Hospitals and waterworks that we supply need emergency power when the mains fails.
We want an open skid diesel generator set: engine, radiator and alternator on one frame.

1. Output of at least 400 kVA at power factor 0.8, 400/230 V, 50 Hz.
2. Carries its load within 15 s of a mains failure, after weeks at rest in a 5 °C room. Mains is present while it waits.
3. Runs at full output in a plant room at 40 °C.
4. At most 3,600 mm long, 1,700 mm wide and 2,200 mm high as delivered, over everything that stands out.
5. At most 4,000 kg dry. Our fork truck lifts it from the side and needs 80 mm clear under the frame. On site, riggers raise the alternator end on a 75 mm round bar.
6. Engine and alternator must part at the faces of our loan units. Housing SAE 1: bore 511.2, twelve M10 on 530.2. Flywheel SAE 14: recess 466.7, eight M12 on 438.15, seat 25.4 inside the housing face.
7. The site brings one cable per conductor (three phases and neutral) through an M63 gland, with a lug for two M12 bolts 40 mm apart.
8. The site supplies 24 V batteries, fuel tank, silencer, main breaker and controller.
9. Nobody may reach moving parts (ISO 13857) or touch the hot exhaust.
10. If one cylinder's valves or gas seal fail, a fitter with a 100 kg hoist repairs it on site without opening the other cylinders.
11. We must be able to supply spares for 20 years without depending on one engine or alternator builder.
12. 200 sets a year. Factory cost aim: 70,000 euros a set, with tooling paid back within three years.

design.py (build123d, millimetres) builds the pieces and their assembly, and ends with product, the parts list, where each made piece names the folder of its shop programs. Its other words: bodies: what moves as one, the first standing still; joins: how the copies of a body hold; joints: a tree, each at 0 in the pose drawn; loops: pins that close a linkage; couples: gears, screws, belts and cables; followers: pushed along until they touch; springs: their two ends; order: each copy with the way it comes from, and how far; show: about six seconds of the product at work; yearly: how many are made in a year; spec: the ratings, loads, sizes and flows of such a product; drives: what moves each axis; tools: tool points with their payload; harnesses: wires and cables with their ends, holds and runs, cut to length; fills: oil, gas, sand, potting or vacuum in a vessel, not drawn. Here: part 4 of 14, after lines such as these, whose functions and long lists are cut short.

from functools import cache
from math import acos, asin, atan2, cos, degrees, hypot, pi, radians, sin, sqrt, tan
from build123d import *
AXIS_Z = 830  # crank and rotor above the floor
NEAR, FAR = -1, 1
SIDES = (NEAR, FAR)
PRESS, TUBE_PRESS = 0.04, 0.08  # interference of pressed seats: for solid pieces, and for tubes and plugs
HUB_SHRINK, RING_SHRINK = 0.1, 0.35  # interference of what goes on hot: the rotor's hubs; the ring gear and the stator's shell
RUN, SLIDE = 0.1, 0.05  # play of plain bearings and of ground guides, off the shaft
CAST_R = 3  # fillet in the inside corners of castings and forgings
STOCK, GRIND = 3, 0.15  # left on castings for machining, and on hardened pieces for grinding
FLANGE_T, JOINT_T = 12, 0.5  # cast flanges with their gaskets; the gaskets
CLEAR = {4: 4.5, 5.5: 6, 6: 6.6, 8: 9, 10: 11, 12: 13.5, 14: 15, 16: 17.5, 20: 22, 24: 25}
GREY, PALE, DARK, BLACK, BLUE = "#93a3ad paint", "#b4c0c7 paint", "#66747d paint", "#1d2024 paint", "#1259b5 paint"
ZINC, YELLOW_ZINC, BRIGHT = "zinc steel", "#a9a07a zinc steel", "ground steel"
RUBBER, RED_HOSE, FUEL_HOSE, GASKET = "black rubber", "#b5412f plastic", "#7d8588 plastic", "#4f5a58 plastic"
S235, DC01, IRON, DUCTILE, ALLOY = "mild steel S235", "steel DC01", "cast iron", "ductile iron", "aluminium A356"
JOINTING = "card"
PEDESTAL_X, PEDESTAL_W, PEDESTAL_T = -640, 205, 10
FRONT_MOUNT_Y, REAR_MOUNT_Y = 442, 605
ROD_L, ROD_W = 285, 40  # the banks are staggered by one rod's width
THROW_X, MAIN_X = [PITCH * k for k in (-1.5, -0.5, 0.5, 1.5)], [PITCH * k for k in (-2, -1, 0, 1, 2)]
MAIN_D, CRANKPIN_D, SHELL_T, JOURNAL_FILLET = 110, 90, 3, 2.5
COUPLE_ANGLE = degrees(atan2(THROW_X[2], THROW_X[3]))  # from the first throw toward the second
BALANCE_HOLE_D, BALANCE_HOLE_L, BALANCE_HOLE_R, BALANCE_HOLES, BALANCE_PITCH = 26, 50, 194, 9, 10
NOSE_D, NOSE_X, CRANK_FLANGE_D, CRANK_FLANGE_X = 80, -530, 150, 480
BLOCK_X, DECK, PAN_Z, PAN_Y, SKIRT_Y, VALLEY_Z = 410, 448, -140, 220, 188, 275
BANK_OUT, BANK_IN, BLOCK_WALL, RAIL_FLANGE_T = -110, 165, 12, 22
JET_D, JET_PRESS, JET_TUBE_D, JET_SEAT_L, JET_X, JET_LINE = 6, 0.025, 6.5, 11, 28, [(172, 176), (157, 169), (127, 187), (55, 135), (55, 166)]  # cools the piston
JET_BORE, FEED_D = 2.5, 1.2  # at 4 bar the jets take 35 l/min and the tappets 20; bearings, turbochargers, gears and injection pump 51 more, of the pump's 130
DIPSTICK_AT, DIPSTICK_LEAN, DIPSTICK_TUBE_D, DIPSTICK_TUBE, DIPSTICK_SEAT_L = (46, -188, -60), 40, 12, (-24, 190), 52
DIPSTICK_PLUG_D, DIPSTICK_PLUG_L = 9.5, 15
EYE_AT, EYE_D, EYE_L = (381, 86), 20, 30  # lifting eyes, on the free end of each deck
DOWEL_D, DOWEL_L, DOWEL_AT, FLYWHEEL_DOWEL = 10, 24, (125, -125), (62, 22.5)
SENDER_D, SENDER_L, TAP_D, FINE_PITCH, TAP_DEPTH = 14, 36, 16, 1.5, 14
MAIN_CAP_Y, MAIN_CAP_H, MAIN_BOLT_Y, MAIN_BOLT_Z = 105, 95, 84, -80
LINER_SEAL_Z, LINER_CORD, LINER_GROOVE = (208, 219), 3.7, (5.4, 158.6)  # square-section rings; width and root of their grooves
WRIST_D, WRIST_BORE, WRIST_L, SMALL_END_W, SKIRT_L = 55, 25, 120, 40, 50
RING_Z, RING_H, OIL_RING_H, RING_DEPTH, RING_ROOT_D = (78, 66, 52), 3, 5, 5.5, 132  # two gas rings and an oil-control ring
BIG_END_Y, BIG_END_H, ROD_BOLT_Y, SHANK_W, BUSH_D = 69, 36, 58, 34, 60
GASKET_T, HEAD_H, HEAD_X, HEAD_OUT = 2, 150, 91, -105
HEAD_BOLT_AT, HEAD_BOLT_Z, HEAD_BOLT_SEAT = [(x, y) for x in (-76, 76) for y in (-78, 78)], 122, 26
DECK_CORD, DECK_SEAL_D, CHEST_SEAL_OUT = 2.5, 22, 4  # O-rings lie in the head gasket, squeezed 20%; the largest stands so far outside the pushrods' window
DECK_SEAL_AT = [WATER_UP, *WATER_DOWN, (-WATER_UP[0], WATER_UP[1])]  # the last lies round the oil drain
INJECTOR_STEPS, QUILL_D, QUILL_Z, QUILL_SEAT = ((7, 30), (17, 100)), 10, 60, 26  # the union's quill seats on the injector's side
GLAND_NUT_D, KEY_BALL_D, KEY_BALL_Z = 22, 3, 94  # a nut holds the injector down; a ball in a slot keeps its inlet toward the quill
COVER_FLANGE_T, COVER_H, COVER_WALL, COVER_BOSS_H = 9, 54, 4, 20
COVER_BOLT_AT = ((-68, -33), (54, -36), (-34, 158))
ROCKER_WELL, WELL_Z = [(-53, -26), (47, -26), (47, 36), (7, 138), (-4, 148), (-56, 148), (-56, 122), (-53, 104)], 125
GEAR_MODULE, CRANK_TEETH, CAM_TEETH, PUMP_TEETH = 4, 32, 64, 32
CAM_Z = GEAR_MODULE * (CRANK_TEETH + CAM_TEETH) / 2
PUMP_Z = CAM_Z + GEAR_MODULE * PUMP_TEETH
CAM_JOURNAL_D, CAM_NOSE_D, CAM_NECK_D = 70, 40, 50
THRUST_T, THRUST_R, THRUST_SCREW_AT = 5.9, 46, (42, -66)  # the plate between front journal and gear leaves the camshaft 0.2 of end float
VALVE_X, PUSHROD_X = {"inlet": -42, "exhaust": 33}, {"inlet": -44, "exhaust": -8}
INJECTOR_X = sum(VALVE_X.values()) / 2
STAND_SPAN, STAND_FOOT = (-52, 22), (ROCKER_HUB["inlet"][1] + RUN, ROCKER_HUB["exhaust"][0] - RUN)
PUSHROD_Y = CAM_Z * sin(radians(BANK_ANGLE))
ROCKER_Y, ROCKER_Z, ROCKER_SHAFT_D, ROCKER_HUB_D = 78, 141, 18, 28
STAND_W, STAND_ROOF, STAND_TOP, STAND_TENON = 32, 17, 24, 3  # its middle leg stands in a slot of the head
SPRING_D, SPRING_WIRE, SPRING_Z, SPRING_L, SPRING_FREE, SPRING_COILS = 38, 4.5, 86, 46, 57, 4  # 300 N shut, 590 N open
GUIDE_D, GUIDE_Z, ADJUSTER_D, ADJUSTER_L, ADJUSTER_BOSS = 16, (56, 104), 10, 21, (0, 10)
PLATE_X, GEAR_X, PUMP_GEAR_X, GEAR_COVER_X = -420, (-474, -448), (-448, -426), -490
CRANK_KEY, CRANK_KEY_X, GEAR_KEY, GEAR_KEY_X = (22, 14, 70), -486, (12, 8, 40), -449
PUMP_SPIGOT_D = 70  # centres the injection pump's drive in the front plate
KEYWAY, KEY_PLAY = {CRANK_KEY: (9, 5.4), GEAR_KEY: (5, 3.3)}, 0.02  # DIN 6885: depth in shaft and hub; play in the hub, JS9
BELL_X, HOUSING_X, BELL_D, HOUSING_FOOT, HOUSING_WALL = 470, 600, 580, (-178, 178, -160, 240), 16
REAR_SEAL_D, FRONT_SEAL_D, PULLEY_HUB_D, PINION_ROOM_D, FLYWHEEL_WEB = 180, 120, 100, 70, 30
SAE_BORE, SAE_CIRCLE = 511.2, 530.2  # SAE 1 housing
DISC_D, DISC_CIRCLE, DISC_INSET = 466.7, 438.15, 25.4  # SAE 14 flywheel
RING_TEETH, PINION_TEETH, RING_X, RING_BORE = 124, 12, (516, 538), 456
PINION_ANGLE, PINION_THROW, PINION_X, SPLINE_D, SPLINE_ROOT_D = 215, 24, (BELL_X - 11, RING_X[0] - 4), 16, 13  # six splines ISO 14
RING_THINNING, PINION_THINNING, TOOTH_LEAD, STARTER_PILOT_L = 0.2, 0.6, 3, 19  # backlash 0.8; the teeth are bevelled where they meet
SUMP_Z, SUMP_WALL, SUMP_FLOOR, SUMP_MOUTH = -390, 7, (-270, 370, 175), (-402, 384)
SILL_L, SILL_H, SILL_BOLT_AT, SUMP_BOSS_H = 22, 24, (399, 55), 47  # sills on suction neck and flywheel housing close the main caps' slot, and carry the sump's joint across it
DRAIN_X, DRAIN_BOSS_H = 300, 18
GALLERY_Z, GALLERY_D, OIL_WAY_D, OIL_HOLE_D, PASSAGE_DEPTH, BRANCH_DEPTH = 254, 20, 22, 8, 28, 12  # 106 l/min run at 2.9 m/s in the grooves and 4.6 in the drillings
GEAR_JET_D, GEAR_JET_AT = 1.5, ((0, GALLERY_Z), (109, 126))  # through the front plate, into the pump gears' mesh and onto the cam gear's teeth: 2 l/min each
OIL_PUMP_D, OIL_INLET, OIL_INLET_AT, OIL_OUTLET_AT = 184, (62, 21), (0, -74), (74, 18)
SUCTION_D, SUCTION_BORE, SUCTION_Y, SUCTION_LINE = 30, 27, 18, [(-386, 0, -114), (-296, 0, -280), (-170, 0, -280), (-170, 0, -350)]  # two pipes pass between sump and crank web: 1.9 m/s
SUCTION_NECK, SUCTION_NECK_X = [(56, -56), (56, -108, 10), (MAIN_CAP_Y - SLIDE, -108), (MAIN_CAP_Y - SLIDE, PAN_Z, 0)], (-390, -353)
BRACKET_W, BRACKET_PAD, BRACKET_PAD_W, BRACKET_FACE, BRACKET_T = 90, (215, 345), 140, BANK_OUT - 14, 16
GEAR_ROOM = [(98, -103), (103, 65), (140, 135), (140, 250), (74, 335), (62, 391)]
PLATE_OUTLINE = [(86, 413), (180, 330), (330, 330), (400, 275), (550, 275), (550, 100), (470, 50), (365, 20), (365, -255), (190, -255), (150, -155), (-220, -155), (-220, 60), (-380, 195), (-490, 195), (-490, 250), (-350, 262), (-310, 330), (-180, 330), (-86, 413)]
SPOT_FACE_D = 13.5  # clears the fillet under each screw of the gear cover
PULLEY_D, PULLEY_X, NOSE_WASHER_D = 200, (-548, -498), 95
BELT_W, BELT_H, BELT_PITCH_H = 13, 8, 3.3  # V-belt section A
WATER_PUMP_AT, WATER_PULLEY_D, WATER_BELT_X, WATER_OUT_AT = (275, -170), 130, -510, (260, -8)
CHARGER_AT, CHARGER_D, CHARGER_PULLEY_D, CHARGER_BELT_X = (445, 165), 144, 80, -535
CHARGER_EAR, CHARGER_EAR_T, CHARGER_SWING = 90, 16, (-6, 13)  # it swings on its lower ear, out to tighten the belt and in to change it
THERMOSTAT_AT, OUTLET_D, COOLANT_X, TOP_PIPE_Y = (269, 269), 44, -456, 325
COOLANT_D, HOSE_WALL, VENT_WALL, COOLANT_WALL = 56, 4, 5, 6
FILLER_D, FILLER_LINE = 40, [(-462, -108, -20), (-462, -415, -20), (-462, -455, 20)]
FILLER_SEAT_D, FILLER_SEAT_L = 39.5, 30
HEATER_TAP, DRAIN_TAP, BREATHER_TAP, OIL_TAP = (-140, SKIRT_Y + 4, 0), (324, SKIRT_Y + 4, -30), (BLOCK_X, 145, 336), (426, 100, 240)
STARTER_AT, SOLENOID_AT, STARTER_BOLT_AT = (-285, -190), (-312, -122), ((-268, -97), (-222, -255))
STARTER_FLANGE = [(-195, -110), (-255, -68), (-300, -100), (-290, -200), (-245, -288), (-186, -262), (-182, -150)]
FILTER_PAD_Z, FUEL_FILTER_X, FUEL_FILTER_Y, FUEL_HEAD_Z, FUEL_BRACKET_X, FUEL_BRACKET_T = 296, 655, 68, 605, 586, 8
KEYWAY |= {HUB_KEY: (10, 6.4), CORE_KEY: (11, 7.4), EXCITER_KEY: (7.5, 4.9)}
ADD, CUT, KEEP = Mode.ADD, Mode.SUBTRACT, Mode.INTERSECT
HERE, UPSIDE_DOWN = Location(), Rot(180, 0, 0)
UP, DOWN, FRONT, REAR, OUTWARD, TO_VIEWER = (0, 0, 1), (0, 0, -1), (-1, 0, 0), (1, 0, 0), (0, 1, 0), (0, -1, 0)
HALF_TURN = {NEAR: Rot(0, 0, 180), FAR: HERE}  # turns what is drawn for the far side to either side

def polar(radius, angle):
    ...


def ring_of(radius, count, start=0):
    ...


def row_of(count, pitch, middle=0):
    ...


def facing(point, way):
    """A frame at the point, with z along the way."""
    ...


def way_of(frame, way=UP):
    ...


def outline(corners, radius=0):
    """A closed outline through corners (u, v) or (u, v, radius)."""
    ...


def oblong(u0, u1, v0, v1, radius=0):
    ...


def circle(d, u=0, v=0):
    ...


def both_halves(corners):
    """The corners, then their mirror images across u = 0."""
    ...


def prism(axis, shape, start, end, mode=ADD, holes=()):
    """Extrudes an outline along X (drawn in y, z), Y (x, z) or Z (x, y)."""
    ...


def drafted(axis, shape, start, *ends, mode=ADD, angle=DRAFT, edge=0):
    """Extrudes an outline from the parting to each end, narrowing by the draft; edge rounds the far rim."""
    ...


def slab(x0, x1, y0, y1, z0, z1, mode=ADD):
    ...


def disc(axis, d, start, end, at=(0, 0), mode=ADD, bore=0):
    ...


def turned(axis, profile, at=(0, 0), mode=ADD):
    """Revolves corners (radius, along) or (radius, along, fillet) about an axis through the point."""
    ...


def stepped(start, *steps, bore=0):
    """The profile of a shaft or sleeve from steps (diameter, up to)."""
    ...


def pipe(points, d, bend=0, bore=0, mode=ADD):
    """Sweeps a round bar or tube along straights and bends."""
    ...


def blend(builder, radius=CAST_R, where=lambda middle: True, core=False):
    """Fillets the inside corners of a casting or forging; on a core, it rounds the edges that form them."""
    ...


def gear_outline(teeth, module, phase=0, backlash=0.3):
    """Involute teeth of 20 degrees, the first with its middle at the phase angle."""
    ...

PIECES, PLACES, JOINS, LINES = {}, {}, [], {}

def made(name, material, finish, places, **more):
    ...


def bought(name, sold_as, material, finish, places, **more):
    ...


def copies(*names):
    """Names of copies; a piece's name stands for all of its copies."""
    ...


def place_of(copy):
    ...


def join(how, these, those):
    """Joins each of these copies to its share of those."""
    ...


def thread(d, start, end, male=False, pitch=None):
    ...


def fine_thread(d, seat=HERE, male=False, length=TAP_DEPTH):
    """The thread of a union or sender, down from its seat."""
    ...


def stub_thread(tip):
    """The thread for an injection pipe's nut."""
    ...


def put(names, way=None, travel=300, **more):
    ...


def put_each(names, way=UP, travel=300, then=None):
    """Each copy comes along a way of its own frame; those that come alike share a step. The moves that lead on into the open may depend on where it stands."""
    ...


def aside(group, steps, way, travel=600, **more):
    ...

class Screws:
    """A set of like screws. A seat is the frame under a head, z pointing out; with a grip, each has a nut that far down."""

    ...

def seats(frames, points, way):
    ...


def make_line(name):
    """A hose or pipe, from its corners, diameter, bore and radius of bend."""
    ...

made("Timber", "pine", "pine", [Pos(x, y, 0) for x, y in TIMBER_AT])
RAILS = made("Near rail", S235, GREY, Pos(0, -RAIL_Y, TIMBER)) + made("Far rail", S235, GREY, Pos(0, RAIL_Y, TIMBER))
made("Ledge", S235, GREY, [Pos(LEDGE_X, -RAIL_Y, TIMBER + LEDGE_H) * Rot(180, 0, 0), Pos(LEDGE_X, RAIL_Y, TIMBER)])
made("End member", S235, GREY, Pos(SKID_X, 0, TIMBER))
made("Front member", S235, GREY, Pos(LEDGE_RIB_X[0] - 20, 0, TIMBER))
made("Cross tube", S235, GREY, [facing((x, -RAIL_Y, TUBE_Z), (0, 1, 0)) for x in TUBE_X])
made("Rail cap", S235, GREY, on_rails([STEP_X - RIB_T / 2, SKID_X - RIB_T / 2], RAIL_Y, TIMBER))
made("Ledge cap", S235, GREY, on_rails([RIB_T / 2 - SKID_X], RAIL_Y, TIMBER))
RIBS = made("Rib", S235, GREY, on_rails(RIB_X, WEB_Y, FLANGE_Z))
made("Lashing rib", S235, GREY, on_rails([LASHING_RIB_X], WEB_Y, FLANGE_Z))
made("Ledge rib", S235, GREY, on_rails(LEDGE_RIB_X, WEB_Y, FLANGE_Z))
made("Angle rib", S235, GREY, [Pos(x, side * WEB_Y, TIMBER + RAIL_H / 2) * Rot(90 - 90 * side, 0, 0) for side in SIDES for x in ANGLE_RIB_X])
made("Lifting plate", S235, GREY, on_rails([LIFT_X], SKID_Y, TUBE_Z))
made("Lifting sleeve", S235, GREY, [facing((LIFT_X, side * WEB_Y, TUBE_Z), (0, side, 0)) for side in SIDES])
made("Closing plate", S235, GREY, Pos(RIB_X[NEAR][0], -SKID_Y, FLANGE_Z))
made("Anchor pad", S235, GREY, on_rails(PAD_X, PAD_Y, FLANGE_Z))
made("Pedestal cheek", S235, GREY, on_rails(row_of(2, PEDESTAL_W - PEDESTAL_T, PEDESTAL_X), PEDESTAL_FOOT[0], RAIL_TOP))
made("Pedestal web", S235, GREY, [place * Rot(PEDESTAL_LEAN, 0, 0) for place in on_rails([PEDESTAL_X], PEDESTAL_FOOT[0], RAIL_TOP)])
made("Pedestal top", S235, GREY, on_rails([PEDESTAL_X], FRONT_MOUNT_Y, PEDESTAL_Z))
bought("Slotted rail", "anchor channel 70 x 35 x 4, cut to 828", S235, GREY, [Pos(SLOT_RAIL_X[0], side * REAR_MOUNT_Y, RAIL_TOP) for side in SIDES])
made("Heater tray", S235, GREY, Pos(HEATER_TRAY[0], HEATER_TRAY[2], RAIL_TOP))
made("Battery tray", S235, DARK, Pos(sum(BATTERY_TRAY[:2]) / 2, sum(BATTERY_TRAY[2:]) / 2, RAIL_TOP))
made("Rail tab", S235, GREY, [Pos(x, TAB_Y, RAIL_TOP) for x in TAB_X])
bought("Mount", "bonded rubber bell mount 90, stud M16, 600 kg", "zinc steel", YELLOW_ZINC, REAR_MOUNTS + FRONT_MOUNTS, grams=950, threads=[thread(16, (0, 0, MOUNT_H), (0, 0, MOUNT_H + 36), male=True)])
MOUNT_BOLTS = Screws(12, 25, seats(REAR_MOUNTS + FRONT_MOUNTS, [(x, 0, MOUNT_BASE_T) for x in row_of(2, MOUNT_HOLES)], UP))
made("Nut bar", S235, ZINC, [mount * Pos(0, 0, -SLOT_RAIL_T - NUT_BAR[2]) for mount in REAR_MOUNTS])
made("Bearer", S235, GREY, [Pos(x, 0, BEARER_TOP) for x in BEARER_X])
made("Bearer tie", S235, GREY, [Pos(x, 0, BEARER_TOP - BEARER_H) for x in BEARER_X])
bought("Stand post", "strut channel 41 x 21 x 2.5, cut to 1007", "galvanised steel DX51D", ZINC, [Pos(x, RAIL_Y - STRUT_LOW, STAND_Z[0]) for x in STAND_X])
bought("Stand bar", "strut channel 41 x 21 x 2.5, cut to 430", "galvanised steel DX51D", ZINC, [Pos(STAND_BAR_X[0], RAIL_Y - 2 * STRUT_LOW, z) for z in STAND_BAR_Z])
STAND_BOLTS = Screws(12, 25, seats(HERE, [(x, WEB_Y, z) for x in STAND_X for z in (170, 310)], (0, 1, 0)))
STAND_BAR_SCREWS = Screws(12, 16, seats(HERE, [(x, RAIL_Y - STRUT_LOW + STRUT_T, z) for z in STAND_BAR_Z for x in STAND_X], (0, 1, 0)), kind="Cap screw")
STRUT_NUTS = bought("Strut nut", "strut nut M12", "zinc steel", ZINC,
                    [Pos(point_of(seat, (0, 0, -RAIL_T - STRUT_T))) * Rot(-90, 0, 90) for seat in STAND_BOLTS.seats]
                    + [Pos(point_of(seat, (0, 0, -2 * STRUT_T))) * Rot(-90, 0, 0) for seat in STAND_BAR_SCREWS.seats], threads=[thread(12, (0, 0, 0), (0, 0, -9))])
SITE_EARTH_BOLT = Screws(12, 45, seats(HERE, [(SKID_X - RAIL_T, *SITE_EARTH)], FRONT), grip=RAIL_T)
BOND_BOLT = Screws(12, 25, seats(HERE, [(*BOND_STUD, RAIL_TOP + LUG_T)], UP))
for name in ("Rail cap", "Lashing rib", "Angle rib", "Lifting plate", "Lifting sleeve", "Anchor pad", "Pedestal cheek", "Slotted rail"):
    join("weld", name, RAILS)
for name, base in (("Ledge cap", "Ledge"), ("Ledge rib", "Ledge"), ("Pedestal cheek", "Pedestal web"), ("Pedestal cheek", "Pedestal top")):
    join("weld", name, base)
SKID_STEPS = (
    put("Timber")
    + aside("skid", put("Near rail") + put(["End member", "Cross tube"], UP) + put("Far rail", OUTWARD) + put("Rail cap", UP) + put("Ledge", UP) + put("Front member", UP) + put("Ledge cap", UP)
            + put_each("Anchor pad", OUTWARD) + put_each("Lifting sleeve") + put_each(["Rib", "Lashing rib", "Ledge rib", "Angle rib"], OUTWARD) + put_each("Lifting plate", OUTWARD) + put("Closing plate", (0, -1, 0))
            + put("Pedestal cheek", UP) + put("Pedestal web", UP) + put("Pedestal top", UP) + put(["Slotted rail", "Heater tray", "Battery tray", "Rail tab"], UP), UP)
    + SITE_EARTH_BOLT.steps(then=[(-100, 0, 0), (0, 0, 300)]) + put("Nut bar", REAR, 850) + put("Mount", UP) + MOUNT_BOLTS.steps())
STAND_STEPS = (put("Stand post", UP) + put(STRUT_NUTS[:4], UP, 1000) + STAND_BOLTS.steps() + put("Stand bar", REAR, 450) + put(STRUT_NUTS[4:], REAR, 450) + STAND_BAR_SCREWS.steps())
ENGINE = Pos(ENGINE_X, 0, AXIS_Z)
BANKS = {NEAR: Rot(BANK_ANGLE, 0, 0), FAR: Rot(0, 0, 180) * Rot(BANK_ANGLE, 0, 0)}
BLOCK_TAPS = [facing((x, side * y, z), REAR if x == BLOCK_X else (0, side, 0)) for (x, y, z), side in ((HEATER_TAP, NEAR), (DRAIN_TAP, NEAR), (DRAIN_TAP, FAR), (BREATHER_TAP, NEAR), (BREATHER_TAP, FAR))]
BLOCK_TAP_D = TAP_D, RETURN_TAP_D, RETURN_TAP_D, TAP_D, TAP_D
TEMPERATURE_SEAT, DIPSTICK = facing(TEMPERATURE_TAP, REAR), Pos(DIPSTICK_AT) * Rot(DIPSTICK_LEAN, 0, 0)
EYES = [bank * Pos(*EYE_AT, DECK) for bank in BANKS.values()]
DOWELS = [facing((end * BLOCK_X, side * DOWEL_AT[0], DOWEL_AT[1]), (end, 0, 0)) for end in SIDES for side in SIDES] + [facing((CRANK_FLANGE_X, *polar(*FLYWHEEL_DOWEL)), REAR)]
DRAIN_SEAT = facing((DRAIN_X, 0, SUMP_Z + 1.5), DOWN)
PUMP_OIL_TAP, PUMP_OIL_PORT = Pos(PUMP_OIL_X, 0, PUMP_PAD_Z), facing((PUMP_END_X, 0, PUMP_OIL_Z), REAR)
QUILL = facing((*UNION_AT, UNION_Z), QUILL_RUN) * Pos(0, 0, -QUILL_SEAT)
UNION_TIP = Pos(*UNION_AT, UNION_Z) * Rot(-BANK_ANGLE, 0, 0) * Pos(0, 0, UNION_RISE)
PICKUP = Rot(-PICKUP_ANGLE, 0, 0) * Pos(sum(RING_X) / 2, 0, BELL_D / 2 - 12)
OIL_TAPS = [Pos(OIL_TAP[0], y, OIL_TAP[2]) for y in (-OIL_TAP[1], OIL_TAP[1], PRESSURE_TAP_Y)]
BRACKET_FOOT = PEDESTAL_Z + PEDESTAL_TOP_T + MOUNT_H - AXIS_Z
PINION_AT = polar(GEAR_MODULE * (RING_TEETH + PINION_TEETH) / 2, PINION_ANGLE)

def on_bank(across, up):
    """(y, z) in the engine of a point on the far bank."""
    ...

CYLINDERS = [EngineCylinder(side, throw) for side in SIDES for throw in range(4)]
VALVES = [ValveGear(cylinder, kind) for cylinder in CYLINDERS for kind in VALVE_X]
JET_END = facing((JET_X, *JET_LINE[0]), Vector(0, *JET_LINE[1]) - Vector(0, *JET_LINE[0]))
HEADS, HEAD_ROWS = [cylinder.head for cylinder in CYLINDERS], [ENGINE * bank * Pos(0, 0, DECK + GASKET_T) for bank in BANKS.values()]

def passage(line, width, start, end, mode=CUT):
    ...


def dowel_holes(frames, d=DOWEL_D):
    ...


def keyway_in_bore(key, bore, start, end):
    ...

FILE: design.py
def timing_gear(name, phase):
    teeth, (front, rear), _, bore, key = TIMING_GEARS[name]
    with BuildPart() as gear:
        prism("X", gear_outline(teeth, GEAR_MODULE, phase), 0, rear - front)
        turned("X", [(0, 0), (bore / 2 + 1, 0), (bore / 2, 1), (bore / 2, rear - front - 1), (bore / 2 + 1, rear - front), (0, rear - front)], mode=CUT)
        keyway_in_bore(key, bore, 0, rear - front)
    return gear.part


def make_crank_gear():
    return timing_gear("Crank gear", 90)


def make_cam_gear():
    return timing_gear("Cam gear", 90 + 180 / CAM_TEETH)


def make_pump_drive_gear():
    return timing_gear("Pump drive gear", 90)


def make_pump_gear():
    return timing_gear("Pump gear", 90 + 180 / PUMP_TEETH)


def flywheel_faces():
    """Front and rim, then the back, each from the bore outward."""
    floor, pilot, seat = HOUSING_X - DISC_INSET, CRANK_FLANGE_D / 2 + 0.02, (RING_BORE + RING_SHRINK) / 2
    return ([(20, CRANK_FLANGE_X), (pilot, CRANK_FLANGE_X), (pilot, CRANK_FLANGE_X - 6), (90, CRANK_FLANGE_X - 6), (110, 494), (RING_BORE / 2 - 14, 494), (RING_BORE / 2 - 14, RING_X[0]), (seat, RING_X[0]), (seat, RING_X[1]), (242, RING_X[1]), (242, floor + 7)],
            [(20, CRANK_FLANGE_X + FLYWHEEL_WEB), (95, CRANK_FLANGE_X + FLYWHEEL_WEB), (165, 520, 10), (175, floor), (DISC_D / 2, floor), (DISC_D / 2, floor + 7)])


def balance_holes():
    face = flywheel_faces()[0][4][1]
    return seats(HERE, [(face, *polar(BALANCE_HOLE_R, angle)) for angle in row_of(BALANCE_HOLES, BALANCE_PITCH, COUPLE_ANGLE - 90)], FRONT)


def make_flywheel():
    front, back = flywheel_faces()
    with BuildPart() as wheel:
        turned("X", front + back[::-1])
        with Locations(*balance_holes()):
            disc("Z", BALANCE_HOLE_D, -BALANCE_HOLE_L, 0, mode=CUT)
        FLYWHEEL_BOLTS.clear(wheel, ENGINE)
        DISC_BOLTS.blind(wheel, ENGINE)
        dowel_holes(DOWELS[4:])
    return wheel.part


def tooth_bevel(teeth, face, inward):
    tip = GEAR_MODULE * (teeth + 2) / 2 + 1
    return [(tip - TOOTH_LEAD - 1, face), (tip, face), (tip, face + inward * (TOOTH_LEAD + 1))]


def make_ring_gear():
    with BuildPart() as ring:
        prism("X", gear_outline(RING_TEETH, GEAR_MODULE, PINION_ANGLE + 180 / RING_TEETH, RING_THINNING), 0, RING_X[1] - RING_X[0], holes=[circle(RING_BORE)])
        turned("X", tooth_bevel(RING_TEETH, 0, 1), mode=CUT)
    return ring.part


def housing_body(stock=0):
    """The casting, which parts behind its flange."""
    left, right, low, high = HOUSING_FOOT
    with BuildPart() as body:
        turned("X", [(0, BELL_X), (BELL_D / 2 - 13, BELL_X, 16), (BELL_D / 2 - 7, HOUSING_X - 26, 4), (BELL_D / 2 - 0.5, HOUSING_X - 24), (BELL_D / 2, HOUSING_X + stock), (0, HOUSING_X + stock)])
        drafted("X", oblong(left, right, low - STOCK - 1, high + STOCK + 1, 68), BELL_X + 14, BLOCK_X - stock)
        drafted("X", both_halves([(64, high - 10), (24, GALLERY_Z + 19, 10)]), BLOCK_X + 12, BLOCK_X - stock)  # closes the oil gallery
        drafted("X", outline(STARTER_FLANGE, 18), BELL_X + 34, BELL_X - stock)
        drafted("X", circle(PINION_ROOM_D + 20, *PINION_AT), RING_X[1] + 14, BELL_X - stock)
        drafted("X", oblong(-70, 70, 250, FILTER_PAD_Z + STOCK + 2, 8), HOUSING_X + stock, BELL_X + 20)  # pad for the fuel filters' bracket
        turned("X", [(0, BELL_X + 12), (BELL_D / 2 - 27, BELL_X + 12, 8), (BELL_D / 2 - 23, HOUSING_X - 28, 6), (SAE_BORE / 2 - stock, HOUSING_X - 28), (SAE_BORE / 2 - stock, HOUSING_X + stock), (0, HOUSING_X + stock)], mode=CUT)
        drafted("X", oblong(left + 12, right - 12, low + 14, high - 36, 56), BELL_X + 14, BLOCK_X + HOUSING_WALL + 2, mode=CUT, edge=4)
        disc("X", REAR_SEAL_D - 2 * stock, BLOCK_X - stock, BELL_X, mode=CUT)
        blend(body)
        if stock:
            drafted("X", sill_outline().offset_2d(stock), BLOCK_X, BLOCK_X - SILL_L - stock)
        else:
            prism("X", sill_outline(), BLOCK_X - SILL_L, BLOCK_X)
    return body.part


def sill_outline():
    return oblong(SLIDE - MAIN_CAP_Y, MAIN_CAP_Y - SLIDE, PAN_Z, PAN_Z + SILL_H)


def turbo_oil_passage():
    return both_halves([(OIL_TAP[1], OIL_TAP[2] - 22), (56, OIL_TAP[2] - 22), (20, GALLERY_Z)]), OIL_HOLE_D + 3


def housing_flats():
    """Boxes that are milled away: for the oil unions, the battery cables' clips and the filters' bracket."""
    return [("+Z", (BLOCK_X, side * 48, OIL_TAP[2]), (BELL_X - 20, side * 120, OIL_TAP[2] + 30)) for side in SIDES] + [
        ("-Z", (BLOCK_X, -120, HOUSING_FOOT[2]), (BELL_X - 8, 120, HOUSING_FOOT[2] - 8)), ("+Z", (BELL_X, -80, FILTER_PAD_Z), (HOUSING_X, 80, FILTER_PAD_Z + 8))]


def make_flywheel_housing():
    body = housing_body()
    with BuildPart() as housing:
        add(body)
        for _, *corners in housing_flats():
            slab(*[v for span in zip(*corners) for v in span], CUT)
        passage(*turbo_oil_passage(), BLOCK_X, BLOCK_X + 5)
        disc("X", PINION_ROOM_D, BELL_X, RING_X[1] + 4, PINION_AT, CUT)
        with Locations(*OIL_TAPS):
            turned("Z", stepped(-24, (SENDER_D - FINE_PITCH, -TAP_DEPTH - 3), (SENDER_D, 0)), mode=CUT)
            disc("X", OIL_HOLE_D, BLOCK_X - OIL_TAP[0], 0, (0, -22), CUT)
        with Locations(PICKUP):
            turned("Z", stepped(-20, (TAP_D, 0), (32, 10)), mode=CUT)
        with Locations(*[clip * Pos(8, 0, 0) for clip in BELL_CLIPS]):
            disc("Z", 44, 0, 10, mode=CUT)
        with Locations(*HOUSING_BOLTS.seen_from(ENGINE)):
            disc("Z", 34, 0, 10, mode=CUT)
        HOUSING_BOLTS.clear(housing, ENGINE)
        for screws in (ADAPTOR_BOLTS, STARTER_BOLTS, FILTER_BRACKET_BOLTS, REAR_SILL_BOLTS):
            screws.blind(housing, ENGINE)
        CLIP_BOLTS.blind(housing, ENGINE, HOUSING_CLIPS)
        dowel_holes(DOWELS[2:4])
    return housing.part


def lip_seal(shaft, d, width):
    with BuildPart() as seal:
        turned("Z", [(shaft / 2, 0), (d / 2, 0), (d / 2, width), (d / 2 - 3, width), (d / 2 - 3, 3), (shaft / 2 + 3, 3), (shaft / 2 + 3, width - 2), (shaft / 2, width - 2)])
    return seal.part


def make_rear_seal():
    return lip_seal(CRANK_FLANGE_D, REAR_SEAL_D, 13)


def make_front_seal():
    return lip_seal(PULLEY_HUB_D, FRONT_SEAL_D, 10)


def sump_hull(inset, top):
    floor = SUMP_Z + inset
    with BuildPart() as hull:
        prism("Y", [(SUMP_MOUTH[0] + inset, top), (inset + SUMP_FLOOR[0], floor), (SUMP_FLOOR[1] - inset, floor), (SUMP_MOUTH[1] - inset, top)], -PAN_Y, PAN_Y)
        prism("X", both_halves([(SKIRT_Y + 6 - inset, top), (SUMP_FLOOR[2] - inset, floor)]), -BLOCK_X, BLOCK_X, KEEP)
        fillet(hull.edges().group_by(Axis.Z)[1], 36 - inset)
        fillet(hull.edges().group_by(Axis.Z)[0], 14 - inset)
    return hull.part


def sump_casting(top=PAN_Z - JOINT_T):
    outside, room = sump_hull(0, PAN_Z - 1), sump_hull(SUMP_WALL, PAN_Z + STOCK)
    with BuildPart() as casting:
        drafted("Z", oblong(-BLOCK_X, BLOCK_X, -PAN_Y, PAN_Y, 12), top, PAN_Z - FLANGE_T)
        add(outside)
        add(room, mode=CUT)
        drafted("Z", circle(36, DRAIN_X, 0), SUMP_Z + 2, SUMP_Z + DRAIN_BOSS_H, angle=5)
        blend(casting, 5)
        for side in SIDES:
            drafted("Z", oblong(1 - BLOCK_X, 34 - BLOCK_X, side * SILL_BOLT_AT[1] - 12, side * SILL_BOLT_AT[1] + 12, 9), top, PAN_Z - SUMP_BOSS_H)
    return casting.part


def make_sump():
    casting = sump_casting()
    with BuildPart() as sump:
        add(casting)
        for screws in (SUMP_BOLTS, FRONT_SILL_BOLTS, REAR_SILL_BOLTS):
            screws.clear(sump, ENGINE)
        with Locations(DRAIN_SEAT):
            turned("Z", stepped(-DRAIN_BOSS_H, (TAP_D, 0), (2 * TAP_D, 3)), mode=CUT)
    return sump.part


def make_drain_plug():
    with BuildPart() as plug:
        turned("Z", stepped(-TAP_D, (TAP_D, 0), (24, 3)))
        prism("Z", ring_of(9.8, 6), 3, 11)
    return plug.part


def make_sump_gasket():
    with BuildPart() as gasket:
        prism("Z", oblong(-BLOCK_X, BLOCK_X, -PAN_Y, PAN_Y, 12), PAN_Z - JOINT_T, PAN_Z, holes=[oblong(SILL_L - 2 - BLOCK_X, BLOCK_X - SILL_L, -SKIRT_Y - 1, SKIRT_Y + 1, 30)])
        for screws in (SUMP_BOLTS, FRONT_SILL_BOLTS, REAR_SILL_BOLTS):
            screws.clear(gasket, ENGINE)
    return gasket.part


def bracket_body(stock=STOCK):
    foot, floor, back, cheek = BRACKET_FOOT - stock, BRACKET_FOOT + BRACKET_T + 1.5, BRACKET_FACE - BRACKET_T - 1.5, BRACKET_W / 2
    with BuildPart() as pocket:
        prism("X", [on_bank(BRACKET_FACE - 20, BRACKET_PAD[1] + 10), (*on_bank(BRACKET_FACE - 20, BRACKET_PAD[0] + 22), 10), (408, -26, 20), (408, floor, 5), (500, floor), (500, 150)], 12 - BRACKET_W / 2, BRACKET_W / 2 - 12)
        blend(pocket, 4, lambda middle: abs(middle.X) > 1, core=True)
    with BuildPart() as body:
        drafted("X", [on_bank(BRACKET_FACE - 1, BRACKET_PAD[0] + 1), (392, -35, 20), (392, foot, 3), (476, foot, 3), (470, -12, 15), on_bank(BRACKET_FACE - 14, BRACKET_PAD[1] - 1), on_bank(BRACKET_FACE - 1, BRACKET_PAD[1] - 1)], 0, -BRACKET_W / 2, BRACKET_W / 2)
        with Locations(BANKS[FAR]):
            prism("Y", oblong(-BRACKET_PAD_W / 2, BRACKET_PAD_W / 2, *BRACKET_PAD, 8), back, BRACKET_FACE + stock)
            prism("Z", both_halves([(cheek + 6, back + 1), (cheek + 6, back), (cheek, back, CAST_R), (cheek, back - CAST_R - 0.5)]), BRACKET_PAD[0] + 3, BRACKET_PAD[1] - 5)  # fillets at the cheeks
        add(pocket, mode=CUT)
    return body.part


def make_engine_bracket():
    body = bracket_body()
    with BuildPart() as bracket:
        add(body)
        split(bisect_by=Plane.XY.offset(BRACKET_FOOT))
        split(bisect_by=Plane(BANKS[FAR] * facing((0, BRACKET_FACE, 0), TO_VIEWER)))
        turned("Z", stepped(BRACKET_FOOT, (CLEAR[16], BRACKET_FOOT + BRACKET_T), (36, 0)), (0, FRONT_MOUNT_Y), CUT)
        with Locations(*BRACKET_BOLTS.seen_from(place_of("Engine bracket-2"), slice(4, 8))):
            turned("Z", stepped(-BRACKET_T, (CLEAR[BRACKET_BOLTS.d], 0), (26, 3)), mode=CUT)
    return bracket.part


RODS, PISTONS = [c.rod for c in CYLINDERS], [c.piston for c in CYLINDERS]

ROCKER_AXES = [head * Pos(0, ROCKER_Y, ROCKER_Z) for head in HEADS]
LINES["Cooling jet"] = [(JET_X, *at) for at in JET_LINE], JET_TUBE_D, JET_BORE, 10
made("Block", "cast iron GJL-300", DARK, ENGINE, threads=[*[fine_thread(d, tap) for tap, d in zip(BLOCK_TAPS, BLOCK_TAP_D)], *[fine_thread(SENDER_D, tap) for tap in (TEMPERATURE_SEAT, PUMP_OIL_TAP)]])
made("Cooling jet", S235, "steel", [c.frame for c in CYLINDERS])
made("Dipstick tube", S235, DARK, ENGINE * DIPSTICK * Pos(0, 0, DIPSTICK_TUBE[0]))
bought("Dipstick", f"oil dipstick 540 with ring grip and rubber plug {DIPSTICK_PLUG_D}", "spring steel", YELLOW_ZINC, ENGINE * DIPSTICK * Pos(0, 0, DIPSTICK_TUBE[1]))
bought("Lifting eye", "lifting eye bolt DIN 580 M20", "zinc steel", DARK, [ENGINE * eye for eye in EYES], threads=[thread(EYE_D, (0, 0, 0), (0, 0, -EYE_L), True)])
bought("Dowel", f"hardened dowel pin {DOWEL_D} m6 x {DOWEL_L}", "steel", BRIGHT, [ENGINE * dowel for dowel in DOWELS])
made("Main cap", DUCTILE, IRON, [ENGINE * Pos(x, 0, 0) for x in MAIN_X])
# Shells and bushes have their bronze on a steel back
for shell, thrust, kind, turn in (("Main shell", "Thrust shell", "grooved", HERE), ("Lower shell", "Lower thrust shell", "ungrooved", UPSIDE_DOWN)):
    bought(shell, f"plain bearing half shell 110 x 116 x 35, {kind}", "phosphor bronze", "bronze", [ENGINE * Pos(x, 0, 0) * turn for x in MAIN_X if x])
    bought(thrust, f"flanged plain bearing half shell 110 x 116 x 40.6, {kind}", "phosphor bronze", "bronze", ENGINE * turn)
made("Crankshaft", "alloy steel 42CrMo4", BRIGHT, ENGINE)
bought("Crank key", "parallel key DIN 6885 A 22 x 14 x 70", "steel C45", BRIGHT, ENGINE * Pos(CRANK_KEY_X, 0, NOSE_D / 2 - KEYWAY[CRANK_KEY][0]))
made("Liner", "ductile iron GJS-600", BRIGHT, [c.frame * Pos(0, 0, DECK) for c in CYLINDERS])  # its wall takes 120 MPa at each firing
bought("Liner seal", "square-section sealing ring 158 x 3.7, FKM", "rubber FKM", RUBBER, [c.frame * Pos(0, 0, z) for c in CYLINDERS for z in LINER_SEAL_Z])
made("Rod", "alloy steel 42CrMo4", "steel", RODS)
made("Rod cap", "alloy steel 42CrMo4", "steel", RODS)
bought("Rod shell", "plain bearing half shell 90 x 96 x 35", "phosphor bronze", "bronze", [rod * turn for turn in (HERE, UPSIDE_DOWN) for rod in RODS])
bought("Rod bush", "wrapped bronze bush 55 x 60 x 38", "phosphor bronze", "bronze", [rod * Pos(0, 0, ROD_L) for rod in RODS])
made("Piston", "aluminium 2618", "aluminium", PISTONS)
bought("Piston ring", "piston ring 145 x 2.9, split spring ring, gas seal", "spring steel", "blackened steel", [piston * Pos(0, 0, z) * Rot(0, 0, 120 * k) for piston in PISTONS for k, z in enumerate(RING_Z[:2])], flexible=True)
bought("Oil ring", "oil-control piston ring 145 x 4.9, ISO 6626, slotted split spring ring with coil expander", "spring steel", "blackened steel", [piston * Pos(0, 0, RING_Z[2]) * Rot(0, 0, 240) for piston in PISTONS], flexible=True)
made("Wrist pin", "case-hardening steel 16MnCr5", BRIGHT, PISTONS)
bought("Circlip", "internal circlip DIN 472 55 x 2", "spring steel", "blackened steel", [piston * facing((hand * (WRIST_L / 2 + RUN), 0, 0), (hand, 0, 0)) for piston in PISTONS for hand in SIDES], flexible=True)
made("Head gasket", DC01, "steel", [c.frame * Pos(0, 0, DECK) for c in CYLINDERS])
for name, bore, spots in (("Deck seal", DECK_SEAL_D, DECK_SEAL_AT), ("Chest seal", 90, [(0, 0)])):
    bought(name, f"O-ring {bore} x {DECK_CORD}, FKM", "rubber FKM", RUBBER, [gasket * Pos(*at, GASKET_T / 2) for gasket in PLACES["Head gasket"] for at in spots])
made("Head", "cast iron GJL-300", DARK, HEADS)
made("Cover gasket", JOINTING, GASKET, [head * Pos(0, 0, HEAD_H) for head in HEADS])
made("Rocker cover", ALLOY, PALE, [head * Pos(0, 0, HEAD_H) for head in HEADS])
bought("Injector", "diesel injector 17 mm, 240 bar, with locating ball and captive hold-down nut M22 x 1.5, with copper sealing washer 7.2 x 16 x 2 and FKM O-ring 14 x 2", "steel", "blackened steel", HEADS, grams=260,
       threads=[thread(GLAND_NUT_D, (INJECTOR_X, 0, WELL_Z), (INJECTOR_X, 0, INJECTOR_STEPS[1][1] + 3), True, FINE_PITCH)])
bought("Fuel union", "high-pressure inlet connector M14 x 1.5 for 6 pipe, with leak-off tail", "zinc steel", ZINC, HEADS, threads=[fine_thread(SENDER_D, QUILL, True), stub_thread(UNION_TIP)])
made("Valve", "stainless steel 420", BRIGHT, [v.valve for v in VALVES])
made("Valve guide", "cast iron GJL-300", IRON, [head * Pos(x, 0, 0) for head in HEADS for x in VALVE_X.values()])
bought("Seat insert", "hardened valve seat insert 54 x 42 x 9, 45 degrees", "steel", BRIGHT, PLACES["Valve guide"])
made("Retainer", "alloy steel 42CrMo4", "blackened steel", [v.valve * Pos(0, 0, SPRING_Z + SPRING_L) for v in VALVES])
bought("Collet", "valve collet half for a 10 stem", "steel", "blackened steel", [place * Rot(0, 0, angle) for place in PLACES["Retainer"] for angle in (0, 180)])
SPRING_LIFTS = dict(zip(("Valve spring", *[f"Valve spring pressed {letter}" for letter in "ABCDEFGH"]), sorted({round(v.lift, 3) for v in VALVES})))  # one spring, at each length that the cam gives it
for valve in VALVES:
    name = next(name for name, lift in SPRING_LIFTS.items() if lift == round(valve.lift, 3))
    valve.spring_copy, = made(name, "spring steel", "blackened steel", valve.spring)
    valve.rocker_copy, = made(f"{valve.kind.title()} rocker", "alloy steel 42CrMo4", "steel", valve.rocker, threads=[thread(ADJUSTER_D, *[(PUSHROD_X[valve.kind], PUSHROD_Y - ROCKER_Y, z) for z in ADJUSTER_BOSS], pitch=1)])
bought("Adjuster", "valve lash adjusting screw M10 x 1, drilled, hardened ball end, with thin lock nut ISO 8675", "steel", "blackened steel", [v.ball for v in VALVES],
       threads=[thread(ADJUSTER_D, (0, 0, ADJUSTER_L), (0, 0, 2), True, 1)])
made("Tappet", "case-hardening steel 16MnCr5", BRIGHT, [v.tappet for v in VALVES])
made("Pushrod", "steel C45", BRIGHT, [v.pushrod for v in VALVES])
made("Rocker stand", "steel C45", "steel", ROCKER_AXES)
made("Rocker shaft", "case-hardening steel 16MnCr5", BRIGHT, ROCKER_AXES)
made("Camshaft", "alloy steel 42CrMo4", BRIGHT, ENGINE * Pos(0, 0, CAM_Z))
made("Thrust plate", "steel C45", BRIGHT, ENGINE * Pos(PLATE_X - THRUST_T / 2, 0, CAM_Z))
bought("Gear key", "parallel key DIN 6885 A 12 x 8 x 40", "steel C45", BRIGHT, ENGINE * Pos(GEAR_KEY_X, 0, CAM_Z + CAM_NOSE_D / 2 - KEYWAY[GEAR_KEY][0]))
TIMING_GEARS = {"Crank gear": (CRANK_TEETH, GEAR_X, 0, NOSE_D, CRANK_KEY), "Cam gear": (CAM_TEETH, GEAR_X, CAM_Z, CAM_NOSE_D, GEAR_KEY),  # teeth, faces, height, bore, key
                "Pump drive gear": (PUMP_TEETH, PUMP_GEAR_X, CAM_Z, CAM_NOSE_D, GEAR_KEY), "Pump gear": (PUMP_TEETH, (PUMP_GEAR_X[0] + 2, PUMP_GEAR_X[1] - 2), PUMP_Z, CAM_NOSE_D, GEAR_KEY)}
for name, (_, (x, _), z, *_) in TIMING_GEARS.items():
    made(name, "case-hardening steel 16MnCr5", "steel", ENGINE * Pos(x, 0, z))
made("Flywheel", "cast iron GJL-300", IRON, ENGINE)
made("Ring gear", "steel C45", "steel", ENGINE * Pos(RING_X[0], 0, 0))
made("Flywheel housing", IRON, DARK, ENGINE, threads=[*[fine_thread(SENDER_D, tap) for tap in OIL_TAPS], fine_thread(TAP_D, PICKUP, length=9)])  # bedded in sealant
bought("Rear seal", "rotary shaft seal 150 x 180 x 13, FKM", "rubber FKM", RUBBER, ENGINE * facing((BLOCK_X + 16, 0, 0), FRONT))
bought("Front seal", "rotary shaft seal 100 x 120 x 10, FKM", "rubber FKM", RUBBER, ENGINE * facing((GEAR_COVER_X, 0, 0), REAR))
made("Sump gasket", JOINTING, GASKET, ENGINE)
made("Sump", ALLOY, DARK, ENGINE, threads=[fine_thread(TAP_D, DRAIN_SEAT, length=TAP_D)])
bought("Drain plug", "oil drain plug M16 x 1.5 x 16, with a sealing ring let into its collar", "zinc steel", ZINC, ENGINE * DRAIN_SEAT, threads=[fine_thread(TAP_D, male=True, length=TAP_D)])
made("Engine bracket", DUCTILE, GREY, [Pos(PEDESTAL_X, 0, AXIS_Z) * HALF_TURN[side] for side in SIDES])

# Bolts of main caps, rods, heads, rocker stands and flywheel are of class 12.9, and are tightened by angle
MAIN_BOLTS = Screws(20, 120, seats(ENGINE, [(x, side * MAIN_BOLT_Y, MAIN_BOLT_Z) for x in MAIN_X for side in SIDES], DOWN))
ROD_BOLTS = Screws(12, 55, seats(RODS, [(0, y, -BIG_END_H) for y in (-ROD_BOLT_Y, ROD_BOLT_Y)], DOWN), kind="Cap screw")
HEAD_BOLTS = Screws(16, 160, seats(HEADS, [(*at, HEAD_BOLT_Z) for at in HEAD_BOLT_AT], UP), kind="Cap screw")
COVER_BOLTS = Screws(8, 35, seats(HEADS, [(*at, HEAD_H + COVER_BOSS_H) for at in COVER_BOLT_AT], UP), kind="Cap screw")
STAND_SCREWS = Screws(8, 60, seats(ROCKER_AXES, [(sum(STAND_FOOT) / 2, 0, STAND_TOP)], UP), kind="Cap screw")
SUMP_BOLTS = Screws(8, 25, seats(ENGINE, [(x, side * (PAN_Y - 11), PAN_Z - FLANGE_T) for side in SIDES for x in row_of(6, 154)], DOWN), kind="Cap screw")
FRONT_SILL_BOLTS = Screws(8, 60, seats(ENGINE, [(-SILL_BOLT_AT[0], side * SILL_BOLT_AT[1], PAN_Z - SUMP_BOSS_H) for side in SIDES], DOWN), kind="Cap screw")
REAR_SILL_BOLTS = Screws(8, 25, seats(ENGINE, [(SILL_BOLT_AT[0], side * SILL_BOLT_AT[1], PAN_Z - FLANGE_T) for side in SIDES], DOWN), kind="Cap screw")
HOUSING_BOLTS = Screws(16, 40, seats(ENGINE, [(BLOCK_X + HOUSING_WALL, side * y, z) for side in SIDES for y, z in ((138, -100), (138, 30), (75, 140))], REAR))
STARTER_BOLTS = Screws(12, 35, seats(ENGINE, [(BELL_X - 14, *at) for at in STARTER_BOLT_AT], FRONT))
FLYWHEEL_BOLTS = Screws(16, 60, seats(ENGINE, [(CRANK_FLANGE_X + FLYWHEEL_WEB, *at) for at in ring_of(54, 8)], REAR))
BRACKET_BOLTS = Screws(12, 35, seats([place * BANKS[FAR] for place in PLACES["Engine bracket"]], [(x, BANK_OUT - 30, z) for x in (-59, 59) for z in (BRACKET_PAD[0] + 20, BRACKET_PAD[1] - 20)], (0, -1, 0)))

join("press", "Rod bush", "Rod")
join("snap", "Piston ring", "Piston")
join("snap", "Oil ring", "Piston")
join("press", "Ring gear", "Flywheel")  # shrunk on at 200 C
join("press", ["Cam gear", "Pump drive gear"], "Camshaft")
join("press", "Rear seal", "Flywheel housing")
join("press", ["Cooling jet", "Dipstick tube", *copies("Dowel")[:4]], "Block")
join("press", "Dowel-5", "Crankshaft")
join("press", "Dipstick", "Dipstick tube")
join("press", "Valve guide", "Head")
join("press", "Seat insert", "Head")


def share(name, k, parts=8):
    """The copies of a piece, or out of a list, that belong to the k-th cylinder."""
    names = copies(name) if isinstance(name, str) else name
    return names[k * len(names) // parts:(k + 1) * len(names) // parts]


def piston_group(k):
    return {"group": f"piston {k + 1}", "steps": put(share("Rod", k)) + put_each(share("Rod bush", k), REAR, 50) + put_each([f"Rod shell-{k + 1}"], DOWN, 60) + put_each(share("Piston", k), UP, 150)
            + put_each(share("Wrist pin", k), REAR, 150) + put_each(share("Circlip", k), UP, 30) + put_each(share("Oil ring", k), UP, 60) + put_each(share("Piston ring", k), UP, 60)}


def rod_cap_steps(k):
    bolts = share(ROD_BOLTS.names, k)
    return aside(f"rod cap {k + 1}", put(share("Rod cap", k)) + put_each([f"Rod shell-{k + 9}"], DOWN, 60) + put_each(bolts, UP, 60), None, path=[way_of(RODS[k], (0, 0, -37)), (0, 0, -300)])


def head_steps(k):
    inlet, exhaust = VALVES[2 * k:2 * k + 2]
    up = way_of(HEADS[k])
    pressed = {copy: way_of(HEADS[k], (0, 0, -11)) for copy in share("Retainer", k)}
    collets = [step for first, hand in ((0, 1), (1, -1)) for step in put(share("Collet", k)[first::2], path=[way_of(HEADS[k], (5.5 * hand, 0, 0)), way_of(HEADS[k], (0, 0, 60))], aside=pressed)]
    return (aside(f"head {k + 1}", put(share("Head", k)) + put(share("Valve guide", k), up, 120) + put_each(share("Seat insert", k), DOWN, 30) + put_each(share("Valve", k), DOWN, 170) + put_each(share("Injector", k), UP, 170) + put_each(share("Fuel union", k), way_of(QUILL), 180)
                  + put([exhaust.spring_copy, inlet.spring_copy], up, 90) + put(share("Retainer", k), up, 50) + collets, up)
            + HEAD_BOLTS.steps(slice(4 * k, 4 * k + 4)) + put(share("Pushrod", k), up, 480)
            + aside(f"rockers {k + 1}", put(share("Rocker stand", k)) + put([inlet.rocker_copy, exhaust.rocker_copy], way_of(HEADS[k], DOWN), 60) + put_each(share("Rocker shaft", k), REAR, 100)
                    + put_each(share("Adjuster", k), UP, 30), up, 100))


CRANK_STEPS = (
    put("Block") + put_each("Lifting eye", UP, 60) + put_each("Cooling jet", way_of(JET_END), 16, [(0, 0, -450)]) + put_each("Dipstick tube")
    + [step for k in range(8) for step in aside(f"liner {k + 1}", put(share("Liner", k)) + put_each(share("Liner seal", k), DOWN, 50), way_of(HEADS[k]), 300)]
    + put("Camshaft", FRONT, 900) + put(["Main shell", "Thrust shell"], DOWN) + put("Crankshaft", DOWN, 400) + put_each("Dowel", UP, 30) + put(["Lower shell", "Lower thrust shell"], DOWN)
    + put("Main cap", DOWN) + MAIN_BOLTS.steps() + [piston_group(k) for k in range(8)] + [step for k in (0, 4) for step in put([f"@piston {n + 1}" for n in range(k, k + 4)], way_of(HEADS[k]), 600)]
    + [step for k in range(8) for step in rod_cap_steps(k)] + put_each("Dipstick", UP, 600)
    + put("Flywheel housing", REAR, 600) + HOUSING_BOLTS.steps() + put("Rear seal", REAR)
    + aside("flywheel", put("Flywheel") + put("Ring gear", FRONT), REAR) + FLYWHEEL_BOLTS.steps()
    + put_each("Tappet", UP, 350) + put_each("Head gasket") + put_each(["Deck seal", "Chest seal"]) + [step for k in range(8) for step in head_steps(k)] + STAND_SCREWS.steps() + put_each("Cover gasket") + put_each("Rocker cover") + COVER_BOLTS.steps()
    + put_each("Engine bracket", OUTWARD) + BRACKET_BOLTS.steps())


# ---------------------------------------------------------------- Engine: front end and accessories

def gear_room(more=0):
    room = outline(both_halves(GEAR_ROOM), 25)
    return room.offset_2d(more) if more else room


def charger_slot(radius, width):
    """The way of something so wide, at this radius from the charger's pivot."""
    out, back = CHARGER_SWING
    return Wire(Edge.make_three_point_arc(*[Vector(CHARGER_PIVOT) + polar(radius, 90 + angle) for angle in (out, 0, back)])).offset_2d(width / 2)


def oil_inlet():
    (width, height), (_, z) = OIL_INLET, OIL_INLET_AT
    return oblong(-width / 2, width / 2, z - height / 2, z + height / 2, 10)


def make_front_plate():
    holes = [circle(MAIN_D + 2), circle(CAM_JOURNAL_D + 2, 0, CAM_Z), circle(PUMP_SPIGOT_D, 0, PUMP_Z), *[circle(OUTLET_D, *at) for at in both_halves([THERMOSTAT_AT])], circle(COOLANT_D + 6, *WATER_OUT_AT),
             charger_slot(CHARGER_EAR, CHARGER_D + 4), charger_slot(2 * CHARGER_EAR, CLEAR[TENSION_BOLT.d]), oil_inlet(), circle(OIL_WAY_D, *OIL_OUTLET_AT), *[circle(GEAR_JET_D, *at) for at in GEAR_JET_AT],
             *[circle(28, side * 74, -84) for side in SIDES], *[circle(DOWEL_D, *at) for at in both_halves([DOWEL_AT])]]
    with BuildPart() as front:
        prism("X", outline(PLATE_OUTLINE, 15), PLATE_X, -BLOCK_X, holes=holes)
        for screws in (PLATE_BOLTS, LONG_COVER_BOLTS, OUTLET_BOLTS, PUMP_BOLTS, BELT_POST_BOLTS, SUCTION_SCREWS, THRUST_SCREWS):
            screws.clear(front, ENGINE)
        for screws in (GEAR_COVER_BOLTS, ACCESSORY_BOLTS, OIL_PUMP_BOLTS, BELT_BACK_SCREWS):
            screws.tap(front, ENGINE)
    return front.part


def gear_cover_body(stock=0):
    x, y, z = FILLER_LINE[0]
    with BuildPart() as body:
        drafted("X", gear_room(22), PLATE_X - JOINT_T + stock, PLATE_X - FLANGE_T)
        drafted("X", gear_room(7), PLATE_X - FLANGE_T, GEAR_COVER_X, edge=8)
        drafted("X", oblong(y - 26, y + 10, z - 28, z + 28, 6), PLATE_X - JOINT_T + stock, GEAR_COVER_X + 2, edge=4)  # boss for the filler
        blend(body)
    return body.part


def gear_cover_room(stock=0):
    with BuildPart() as room:
        drafted("X", gear_room(1.5), PLATE_X + STOCK, GEAR_COVER_X + 10, edge=3)
        disc("X", FRONT_SEAL_D - 2 * stock, GEAR_COVER_X, PLATE_X)
    return room.part


def make_gear_cover():
    (x, y, z), body, room = FILLER_LINE[0], gear_cover_body(), gear_cover_room()
    with BuildPart() as cover:
        add(body)
        add(room, mode=CUT)
        turned("Y", stepped(y - FILLER_SEAT_L, (FILLER_SEAT_D, y), (FILLER_D - 6, y + 14)), (x, z), CUT)
        for screws in (GEAR_COVER_BOLTS, LONG_COVER_BOLTS):
            screws.holes(cover, ENGINE, stepped(-FLANGE_T, (CLEAR[screws.d], 0), (SPOT_FACE_D, CAST_R + 1)))
    return cover.part


def make_oil_pump():
    with BuildPart() as case:
        disc("X", OIL_PUMP_D, GEAR_X[1] + 2, PLATE_X)
        turned("X", stepped(GEAR_X[1], (MAIN_D + 1, GEAR_X[1] + 6), (136, PLATE_X)), mode=CUT)
        for port in (oil_inlet(), circle(OIL_WAY_D, *OIL_OUTLET_AT)):
            prism("X", port, GEAR_X[1] + 8, PLATE_X, CUT)
        OIL_PUMP_BOLTS.clear(case, ENGINE)
    return case.part


def make_oil_pump_rotor():
    with BuildPart() as rotor:
        disc("X", 136 - RUN, GEAR_X[1] + 6.3, PLATE_X - 0.3, bore=MAIN_D - RUN - PRESS)
    return rotor.part


def make_gear_cover_gasket():
    with BuildPart() as gasket:
        prism("X", gear_room(22), PLATE_X - JOINT_T, PLATE_X, holes=[gear_room(1.5)])
        for screws in (GEAR_COVER_BOLTS, LONG_COVER_BOLTS):
            screws.clear(gasket, ENGINE)
    return gasket.part


def neck_pockets():
    """Outline and floor of the two pockets that lead from the suction pipes to the pump's inlet."""
    half = OIL_INLET[0] / 2
    return (oblong(-half - 4, half + 4, -122, OIL_INLET_AT[1] + 12, 10), 16 - BLOCK_X), (oblong(-half, half, -120, -103, 6), SUCTION_LINE[0][0] + 10)


def make_suction_neck():
    with BuildPart() as neck:
        prism("X", outline(both_halves(SUCTION_NECK), 8), -BLOCK_X, SUCTION_NECK_X[1])
        slab(*SUCTION_NECK_X, -MAIN_CAP_Y, MAIN_CAP_Y, -MAIN_CAP_H - 4, 0, CUT)
        for shape, floor in neck_pockets():
            prism("X", shape, -BLOCK_X, floor, CUT)
        with GridLocations(0, 2 * SUCTION_Y, 1, 2):
            pipe(SUCTION_LINE[:2], SUCTION_D + RUN, mode=CUT)
        SUCTION_SCREWS.holes(neck, ENGINE, stepped(PLATE_X - SUCTION_NECK_X[0], (SUCTION_SCREWS.d, 0)))
        FRONT_SILL_BOLTS.blind(neck, ENGINE)
    return neck.part


def make_suction_pipe():
    return make_line("Suction pipe")


def make_strainer():
    with BuildPart() as strainer:
        turned("Z", [(0, -8), (38, -8), (70, -14), (70, -26), (68, -26), (68, -16), (38, -10), (0, -10)])  # without its gauze
        with GridLocations(0, 2 * SUCTION_Y, 1, 2):
            disc("Z", SUCTION_D + 4, -8, 10)
            disc("Z", SUCTION_D, -10, 10, mode=CUT)
    return strainer.part


def belt_section(radius, along, deeper=0):
    """The belt's section, or with more depth its groove's, where its pitch line has that radius."""
    top, depth = radius + BELT_PITCH_H, BELT_H + deeper
    narrow = BELT_W / 2 - depth * tan(radians(20))
    return [(top, along - BELT_W / 2), (top, along + BELT_W / 2), (top - depth, along + narrow), (top - depth, along - narrow)]


def belt(at, d):
    span = hypot(*at)
    leaves = degrees(acos((PULLEY_D - d) / 2 / span))
    large, small = [polar(PULLEY_D / 2, a) for a in (leaves, 180, -leaves)], [Vector(polar(d / 2, a)) + (span, 0) for a in (-leaves, 0, leaves)]
    start = Plane(origin=(0, 0, 0), x_dir=polar(1, leaves), z_dir=polar(1, leaves - 90))
    with BuildPart() as loop:
        with BuildLine() as path:
            ThreePointArc(*large)
            Line(large[2], small[0])
            ThreePointArc(*small)
            Line(small[2], large[0])
        sweep(start.location * Face(outline(belt_section(PULLEY_D / 2, 0))), path.wire())
    return loop.part


def make_water_belt():
    return belt(WATER_PUMP_AT, WATER_PULLEY_D)
